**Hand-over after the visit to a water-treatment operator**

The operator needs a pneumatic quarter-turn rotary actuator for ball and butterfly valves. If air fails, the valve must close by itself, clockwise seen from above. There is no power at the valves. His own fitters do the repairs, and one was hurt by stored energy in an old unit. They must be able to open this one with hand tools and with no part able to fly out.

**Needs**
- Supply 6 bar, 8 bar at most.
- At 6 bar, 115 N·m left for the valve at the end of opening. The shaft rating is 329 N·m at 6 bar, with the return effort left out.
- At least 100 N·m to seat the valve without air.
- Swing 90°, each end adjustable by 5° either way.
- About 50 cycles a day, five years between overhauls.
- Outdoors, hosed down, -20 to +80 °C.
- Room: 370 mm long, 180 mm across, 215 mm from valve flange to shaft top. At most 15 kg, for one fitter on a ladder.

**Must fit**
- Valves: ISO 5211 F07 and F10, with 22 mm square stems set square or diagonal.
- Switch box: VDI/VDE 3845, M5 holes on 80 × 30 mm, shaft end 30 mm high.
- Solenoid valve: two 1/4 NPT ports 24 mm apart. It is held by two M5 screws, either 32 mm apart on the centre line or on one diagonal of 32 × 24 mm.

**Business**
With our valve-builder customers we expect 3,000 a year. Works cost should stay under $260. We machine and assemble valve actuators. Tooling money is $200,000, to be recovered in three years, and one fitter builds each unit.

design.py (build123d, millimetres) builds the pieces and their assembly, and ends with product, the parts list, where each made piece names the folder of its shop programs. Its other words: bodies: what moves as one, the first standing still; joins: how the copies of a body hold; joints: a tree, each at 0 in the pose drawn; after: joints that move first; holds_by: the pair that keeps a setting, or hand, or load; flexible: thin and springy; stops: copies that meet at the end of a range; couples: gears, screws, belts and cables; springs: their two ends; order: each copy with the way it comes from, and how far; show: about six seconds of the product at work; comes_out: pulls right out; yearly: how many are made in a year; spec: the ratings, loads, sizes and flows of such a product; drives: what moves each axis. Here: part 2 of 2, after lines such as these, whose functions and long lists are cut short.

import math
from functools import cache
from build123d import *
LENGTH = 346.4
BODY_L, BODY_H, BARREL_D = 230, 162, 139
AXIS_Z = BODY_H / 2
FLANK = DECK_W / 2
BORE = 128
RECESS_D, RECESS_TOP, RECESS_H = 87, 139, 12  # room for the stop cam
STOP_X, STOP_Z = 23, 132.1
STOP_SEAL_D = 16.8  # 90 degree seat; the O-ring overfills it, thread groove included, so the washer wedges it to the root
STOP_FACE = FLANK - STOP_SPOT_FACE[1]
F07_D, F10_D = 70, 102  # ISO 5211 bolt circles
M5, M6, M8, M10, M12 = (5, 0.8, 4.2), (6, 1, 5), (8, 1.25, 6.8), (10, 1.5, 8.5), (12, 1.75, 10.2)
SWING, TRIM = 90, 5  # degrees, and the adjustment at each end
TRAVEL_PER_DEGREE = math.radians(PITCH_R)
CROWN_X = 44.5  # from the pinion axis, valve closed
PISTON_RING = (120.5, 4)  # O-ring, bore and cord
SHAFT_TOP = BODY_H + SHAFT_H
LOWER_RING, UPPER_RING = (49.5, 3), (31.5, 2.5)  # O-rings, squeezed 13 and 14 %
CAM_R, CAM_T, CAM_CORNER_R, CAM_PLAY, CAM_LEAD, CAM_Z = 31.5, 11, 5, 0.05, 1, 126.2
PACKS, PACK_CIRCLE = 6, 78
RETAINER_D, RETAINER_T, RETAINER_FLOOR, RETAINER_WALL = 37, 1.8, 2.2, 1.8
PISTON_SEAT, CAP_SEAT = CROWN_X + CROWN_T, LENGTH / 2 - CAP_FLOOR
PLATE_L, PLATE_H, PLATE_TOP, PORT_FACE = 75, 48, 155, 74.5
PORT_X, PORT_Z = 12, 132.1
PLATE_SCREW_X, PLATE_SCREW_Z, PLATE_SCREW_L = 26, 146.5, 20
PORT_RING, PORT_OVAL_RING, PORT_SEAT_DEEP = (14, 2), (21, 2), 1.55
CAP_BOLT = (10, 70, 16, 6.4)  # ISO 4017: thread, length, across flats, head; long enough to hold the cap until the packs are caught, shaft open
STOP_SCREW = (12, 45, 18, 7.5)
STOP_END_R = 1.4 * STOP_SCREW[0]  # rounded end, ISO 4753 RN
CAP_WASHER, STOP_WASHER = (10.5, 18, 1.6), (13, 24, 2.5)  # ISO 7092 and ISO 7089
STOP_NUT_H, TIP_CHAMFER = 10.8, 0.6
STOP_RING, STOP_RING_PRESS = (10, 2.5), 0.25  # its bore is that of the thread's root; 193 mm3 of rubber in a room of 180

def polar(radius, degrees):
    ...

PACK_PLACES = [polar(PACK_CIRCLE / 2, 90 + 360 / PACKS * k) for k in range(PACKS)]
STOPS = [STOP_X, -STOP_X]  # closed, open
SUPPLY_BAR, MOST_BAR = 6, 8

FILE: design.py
FORCE_PER_BAR = 2 * 0.1 * math.pi * BORE**2 / 4  # N, both pistons
GROSS_TORQUE, END_TORQUE = 329, 115
TURN_PER_MM = 360 / M12[1]
# A stop screw goes 1.8 mm in to shorten the swing by 5 degrees, and 2.2 mm out to lengthen it by 5
CORNER_X, CORNER_Y = polar(math.sqrt(2) * (CAM_R - CAM_CORNER_R), 45 + TRIM)  # centre of the cam's corner at the end of the overtravel
TRIM_OUT = TURN_PER_MM * (CORNER_Y + math.sqrt((STOP_END_R + CAM_CORNER_R) ** 2 - (CORNER_X - STOP_X) ** 2) - STOP_END_R - CAM_R)
SCREW_OFF = TURN_PER_MM * (STOP_SCREW[1] + M12[1])  # the stop screws come right out to let the pistons out
NUT_BACK = TURN_PER_MM * (CAM_R + STOP_SCREW[1] - STOP_FACE - STOP_WASHER[2] - STOP_NUT_H)  # the lock nut runs back to the screw's head
SCREW_IN = NUT_BACK  # until the nut, run back, meets its washer
Y, Z, OUT = [0, 1, 0], [0, 0, 1], [0, -1, 0]  # OUT: away from the stop screws' flank
SIDES = [(1, "right", 1), (2, "left", -1)]
STOP_NAMES = [(1, "closed"), (2, "open")]


def copies(name, first, last):
    return [f"{name}-{k}" for k in range(first, last + 1)]


def packs_of(end):
    return range((end - 1) * PACKS + 1, end * PACKS + 1)


def made(folder, material, finish, **more):
    return {"folder": folder, "material": material, "finish": finish, **more}


def stainless(name):
    return {"bought": name, "material": "stainless steel 304", "finish": "stainless steel"}


def o_ring(sizes):
    return {"bought": f"ORING {sizes[0]}x{sizes[1]}", "material": "rubber NBR", "finish": "black rubber"}


def step(names, way, travel):
    return {"put": names if isinstance(names, list) else [names], "from": way, "travel": travel}


def pack_steps(k, way):
    out, back = [way, 0, 0], [-way, 0, 0]
    return {"group": f"pack {k}", "steps": [
        {"put": [f"Long retainer-{k}"]}, step(f"Spring-{k}", out, 60), step(f"Short retainer-{k}", out, 30), step(f"Pack washer-{k}", out, 15), step(f"Connector-{k}", back, 121)]}


def piston_steps(n, side, way):
    return [{"group": f"{side} piston", "steps": [
        {"put": [f"Piston-{n}"]}, step(f"Piston seal-{n}", [way, 0, 0], 30), step(f"Guide band-{n}", [way, 0, 0], 20), step(f"Rack pad-{n}", [0, -way, 0], 10)]},
        step(f"@{side} piston", [way, 0, 0], 170)]


def cap_steps(n, side, way):
    out = [way, 0, 0]
    return [step(f"Gallery plug-{n}", out, 15),
            *[s for k in packs_of(n) for s in (pack_steps(k, way), step(f"@pack {k}", out, 120))],
            {"group": f"{side} cap", "steps": [{"put": [f"End cap-{n}"]}, step(f"Cap seal-{n}", [-way, 0, 0], 10)]},
            step(f"@{side} cap", out, 66), step(copies("Cap washer", 4 * n - 3, 4 * n), out, 50), step(copies("Cap bolt", 4 * n - 3, 4 * n), out, 105)]


def stop_steps(n):
    return [{"group": f"stop {n}", "steps": [
        {"put": [f"Stop screw-{n}"]}, step(f"Lock nut-{n}", Y, 45), step(f"Stop washer-{n}", Y, 35), step(f"Stop screw seal-{n}", Y, 35)]},
        step(f"@stop {n}", OUT, 45)]


product = {
    "name": "Pneumatic quarter-turn actuator, spring return",
    "yearly": 3000,
    "pieces": {
        "Body": made("body", "aluminium 6063-T6", "anodised aluminium", threads=[
            {"male": False, "d": M12[0], "pitch": M12[1], "from": [x, (STOP_SEAL_D - M12[0]) / 2 - STOP_FACE, STOP_Z], "to": [x, -RECESS_D / 2 + 3, STOP_Z]} for x in STOPS]),
        "End cap": made("end_cap", "aluminium A380", "#b4b5b7 paint"),  # EN AC-46100
        "Piston": made("piston", "aluminium A380", "aluminium"),  # EN AC-46100
        "Pinion": made("pinion", "free-cutting steel 11SMnPb30", "nickel"),
        "Stop cam": made("stop_cam", "steel C45", "blackened steel"),
        "Port plate": made("port_plate", "aluminium 6063-T6", "anodised aluminium"),
        "Guide band": made("guide_band", "acetal (POM)", "white plastic", flexible=True),
        "Upper bush": made("upper_bush", "acetal (POM)", "white plastic"),
        "Lower bush": made("lower_bush", "acetal (POM)", "white plastic", flexible=True),
        "Rack pad": made("rack_pad", "acetal (POM)", "white plastic"),
        "Thrust washer": made("thrust_washer", "acetal (POM)", "light grey plastic"),
        "Shaft washer": made("shaft_washer", "stainless steel 304", "stainless steel"),
        "Spring": made("spring", "spring steel", "dark grey paint"),  # oil-tempered Cr-Si wire, EN 10270-2 TDSiCr
        "Long retainer": made("long_retainer", "PA6", "white plastic"),  # PA66
        "Short retainer": made("short_retainer", "PA6", "white plastic"),  # PA66
        "Connector": made("connector", "brass C260", "brass", set=True),
        "Cap seal": made("cap_seal", "rubber NBR", "black rubber"),
        "Gallery plug": made("gallery_plug", "rubber NBR", "black rubber"),
        "Cap bolt": stainless(f"ISO4017 M{CAP_BOLT[0]}x{CAP_BOLT[1]}"),
        "Cap washer": {**stainless("plain washer ISO 7092 M10, small series, 10.5 x 18 x 1.6"), "grams": 2.1},
        "Pack washer": stainless("ISO7089 M4"),
        "Stop screw": {**stainless(f"hexagon head screw ISO 4017 M{STOP_SCREW[0]} x {STOP_SCREW[1]} A2-70, rounded end ISO 4753 RN"),
                       "threads": [{"male": True, "d": M12[0], "pitch": M12[1], "from": [0, 0, 0], "to": [0, 0, -STOP_SCREW[1]]}]},
        "Lock nut": stainless("ISO4032 M12"),
        "Stop washer": stainless("ISO7089 M12"),
        "Plate screw": stainless(f"ISO4762 M5x{PLATE_SCREW_L}"),
        "Circlip": {"bought": "shaft circlip DIN 471 35 x 1.5, groove 33 x 1.6", "material": "spring steel", "finish": "blackened spring steel", "grams": 4.1, "flexible": True},
        "Piston seal": o_ring(PISTON_RING),
        "Lower shaft seal": o_ring(LOWER_RING),
        "Upper shaft seal": o_ring(UPPER_RING),
        "Stop screw seal": {"bought": f"O-ring {STOP_RING[0]} x {STOP_RING[1]} NBR 70, wedged into the thread", "material": "rubber NBR", "finish": "black rubber", "grams": 0.25},
        "Port 2 seal": o_ring(PORT_RING),
        "Port 4 seal": {"bought": "O-ring 21 x 2 NBR 70, laid in an oblong seat", "material": "rubber NBR", "finish": "black rubber", "grams": 0.3},
    },
    "bodies": {
        "housing": ["Body-1"],
        **{f"{end} stop": [f"Stop screw-{n}"] for n, end in STOP_NAMES},
        **{f"{end} nut": [f"Lock nut-{n}"] for n, end in STOP_NAMES},
        "shaft": ["Pinion-1", "Stop cam-1", "Lower bush-1", "Lower shaft seal-1", "Upper shaft seal-1", "Shaft washer-1", "Circlip-1"],
        **{f"{side} piston": [f"Piston-{n}", f"Piston seal-{n}", f"Guide band-{n}", f"Rack pad-{n}", *[f"Long retainer-{k}" for k in packs_of(n)]] for n, side, _ in SIDES},
    },
    "joins": [
        # Each connector is rolled over its washer in the short retainer; its head slides in the long one
        *[[f"Connector-{k}", f"Pack washer-{k}", "stake"] for k in range(1, 2 * PACKS + 1)],
        *[[f"Gallery plug-{n}", "Body-1", "press"] for n in (1, 2)],
        ["Upper bush-1", "Body-1", "press"],
    ],
    "joints": [
        # As set, the stop screws end the swing at 0 and 90 degrees; backed out, they give the whole range
        {"name": "swing", "type": "hinge", "on": "housing", "moves": "shaft", "at": [0, 0, AXIS_Z], "axis": Z, "range": [-TRIM, SWING + TRIM],
         "after": {f"{end} trim": TRIM_OUT for _, end in STOP_NAMES}},
        *[{"name": f"{side} stroke", "type": "slide", "on": "housing", "moves": f"{side} piston", "at": [way * CROWN_X, 0, AXIS_Z], "axis": [way, 0, 0],
           "range": [-TRIM * TRAVEL_PER_DEGREE, (SWING + TRIM) * TRAVEL_PER_DEGREE]} for _, side, way in SIDES],
        *[{"name": f"{end} trim", "type": "screw", "on": "housing", "moves": f"{end} stop", "at": [x, -FLANK, STOP_Z], "axis": OUT, "pitch": M12[1],
           "range": [-SCREW_IN, SCREW_OFF], "comes_out": True, "after": {"swing": SWING / 2, f"{end} lock": NUT_BACK}, "holds_by": [f"Lock nut-{n}", f"Stop screw-{n}"]}
          for (n, end), x in zip(STOP_NAMES, STOPS)],
        *[{"name": f"{end} lock", "type": "screw", "on": f"{end} stop", "moves": f"{end} nut", "at": [x, -FLANK, STOP_Z], "axis": OUT, "pitch": M12[1],
           "range": [-TRIM_OUT, NUT_BACK], "after": {f"{end} trim": TRIM_OUT}} for (n, end), x in zip(STOP_NAMES, STOPS)],
    ],
    "couples": [{"follows": f"{side} stroke", "drive": "swing", "ratio": TRAVEL_PER_DEGREE, "between": [f"Piston-{n}", "Pinion-1"]} for n, side, _ in SIDES],
    "stops": [{"joint": "swing", "at": -TRIM, "between": ["Stop cam-1", "Stop screw-1"]}, {"joint": "swing", "at": SWING + TRIM, "between": ["Stop cam-1", "Stop screw-2"]}],
    "springs": [{"copy": f"Spring-{k}", "from": ["housing", [way * (CAP_SEAT - RETAINER_T), way * y, AXIS_Z + z]],
                 "to": [f"{side} piston", [way * (PISTON_SEAT + RETAINER_T), way * y, AXIS_Z + z]]}
                for n, side, way in SIDES for k, (y, z) in zip(packs_of(n), PACK_PLACES)],
    # One axis: one chamber drives both pistons, geared together by the pinion; 371 N m at 6 bar and 494 N m at 8 bar, before springs and friction.
    "drives": [{"joint": "right stroke", "by": ["Body-1", "Piston-1"], "rated": round(SUPPLY_BAR * FORCE_PER_BAR), "peak": round(MOST_BAR * FORCE_PER_BAR), "speed": 25}],
    "order": [
        {"put": ["Body-1"]},
        {"put": ["Upper bush-1"], "path": [[0, 0, -60], [160, 0, 0]]},
        {"put": ["Stop cam-1"], "path": [[0, 0, -50], [160, 0, 0]]},
        {"group": "pinion", "steps": [
            {"put": ["Pinion-1"]}, step("Lower bush-1", [0, 0, -1], 25), step("Lower shaft seal-1", [0, 0, -1], 15), step("Upper shaft seal-1", Z, 40)]},
        step("@pinion", [0, 0, -1], 200),
        step("Thrust washer-1", Z, 35), step("Shaft washer-1", Z, 35), step("Circlip-1", Z, 35),
        *[s for side in SIDES for s in piston_steps(*side)],
        *[s for side in SIDES for s in cap_steps(*side)],
        *stop_steps(1), *stop_steps(2),
        {"group": "ports", "steps": [{"put": ["Port plate-1"]}, step(["Port 2 seal-1", "Port 4 seal-1"], [0, -1, 0], 15)]},
        step("@ports", Y, 30), step(copies("Plate screw", 1, 2), Y, 35),
    ],
    "show": [{"move": {"swing": SWING}, "seconds": 1.5}, {"move": {"swing": 0}, "seconds": 1.5}, {"move": {"swing": SWING}, "seconds": 1.5}, {"move": {"swing": 0}, "seconds": 1.5}],
    "spec": {
        "grams": 13300,
        "size": [LENGTH, None, SHAFT_TOP],
        "mates": [["Body-1", f"PCD {F07_D}"], ["Body-1", f"PCD {F10_D}"], ["Port plate-1", "1/4 NPT"], ["Pinion-1", "M6"]],
        "work": [{"drive": "right stroke", "by": "fluid", "out": "swing", "travel": SWING, "newtons": 1000 * END_TORQUE, "rated": round(SUPPLY_BAR * FORCE_PER_BAR)}],
        "loads": [{"in": "Body-1", "bar": MOST_BAR}, {"in": "End cap-1", "bar": MOST_BAR}, {"joint": "swing", "newton_metres": GROSS_TORQUE}],
        "flows": [
            {"of": "air", "bar": MOST_BAR, "in": [PORT_X, PORT_FACE - 2, PORT_Z], "out": [CROWN_X - 5, 0, AXIS_Z + 40], "bore": 4},
            *[{"of": "air", "bar": MOST_BAR, "in": [-PORT_X, PORT_FACE - 2, PORT_Z], "out": [way * (BODY_L / 2 + 20), 0, AXIS_Z], "bore": 4} for _, _, way in SIDES],
        ],
    },
}
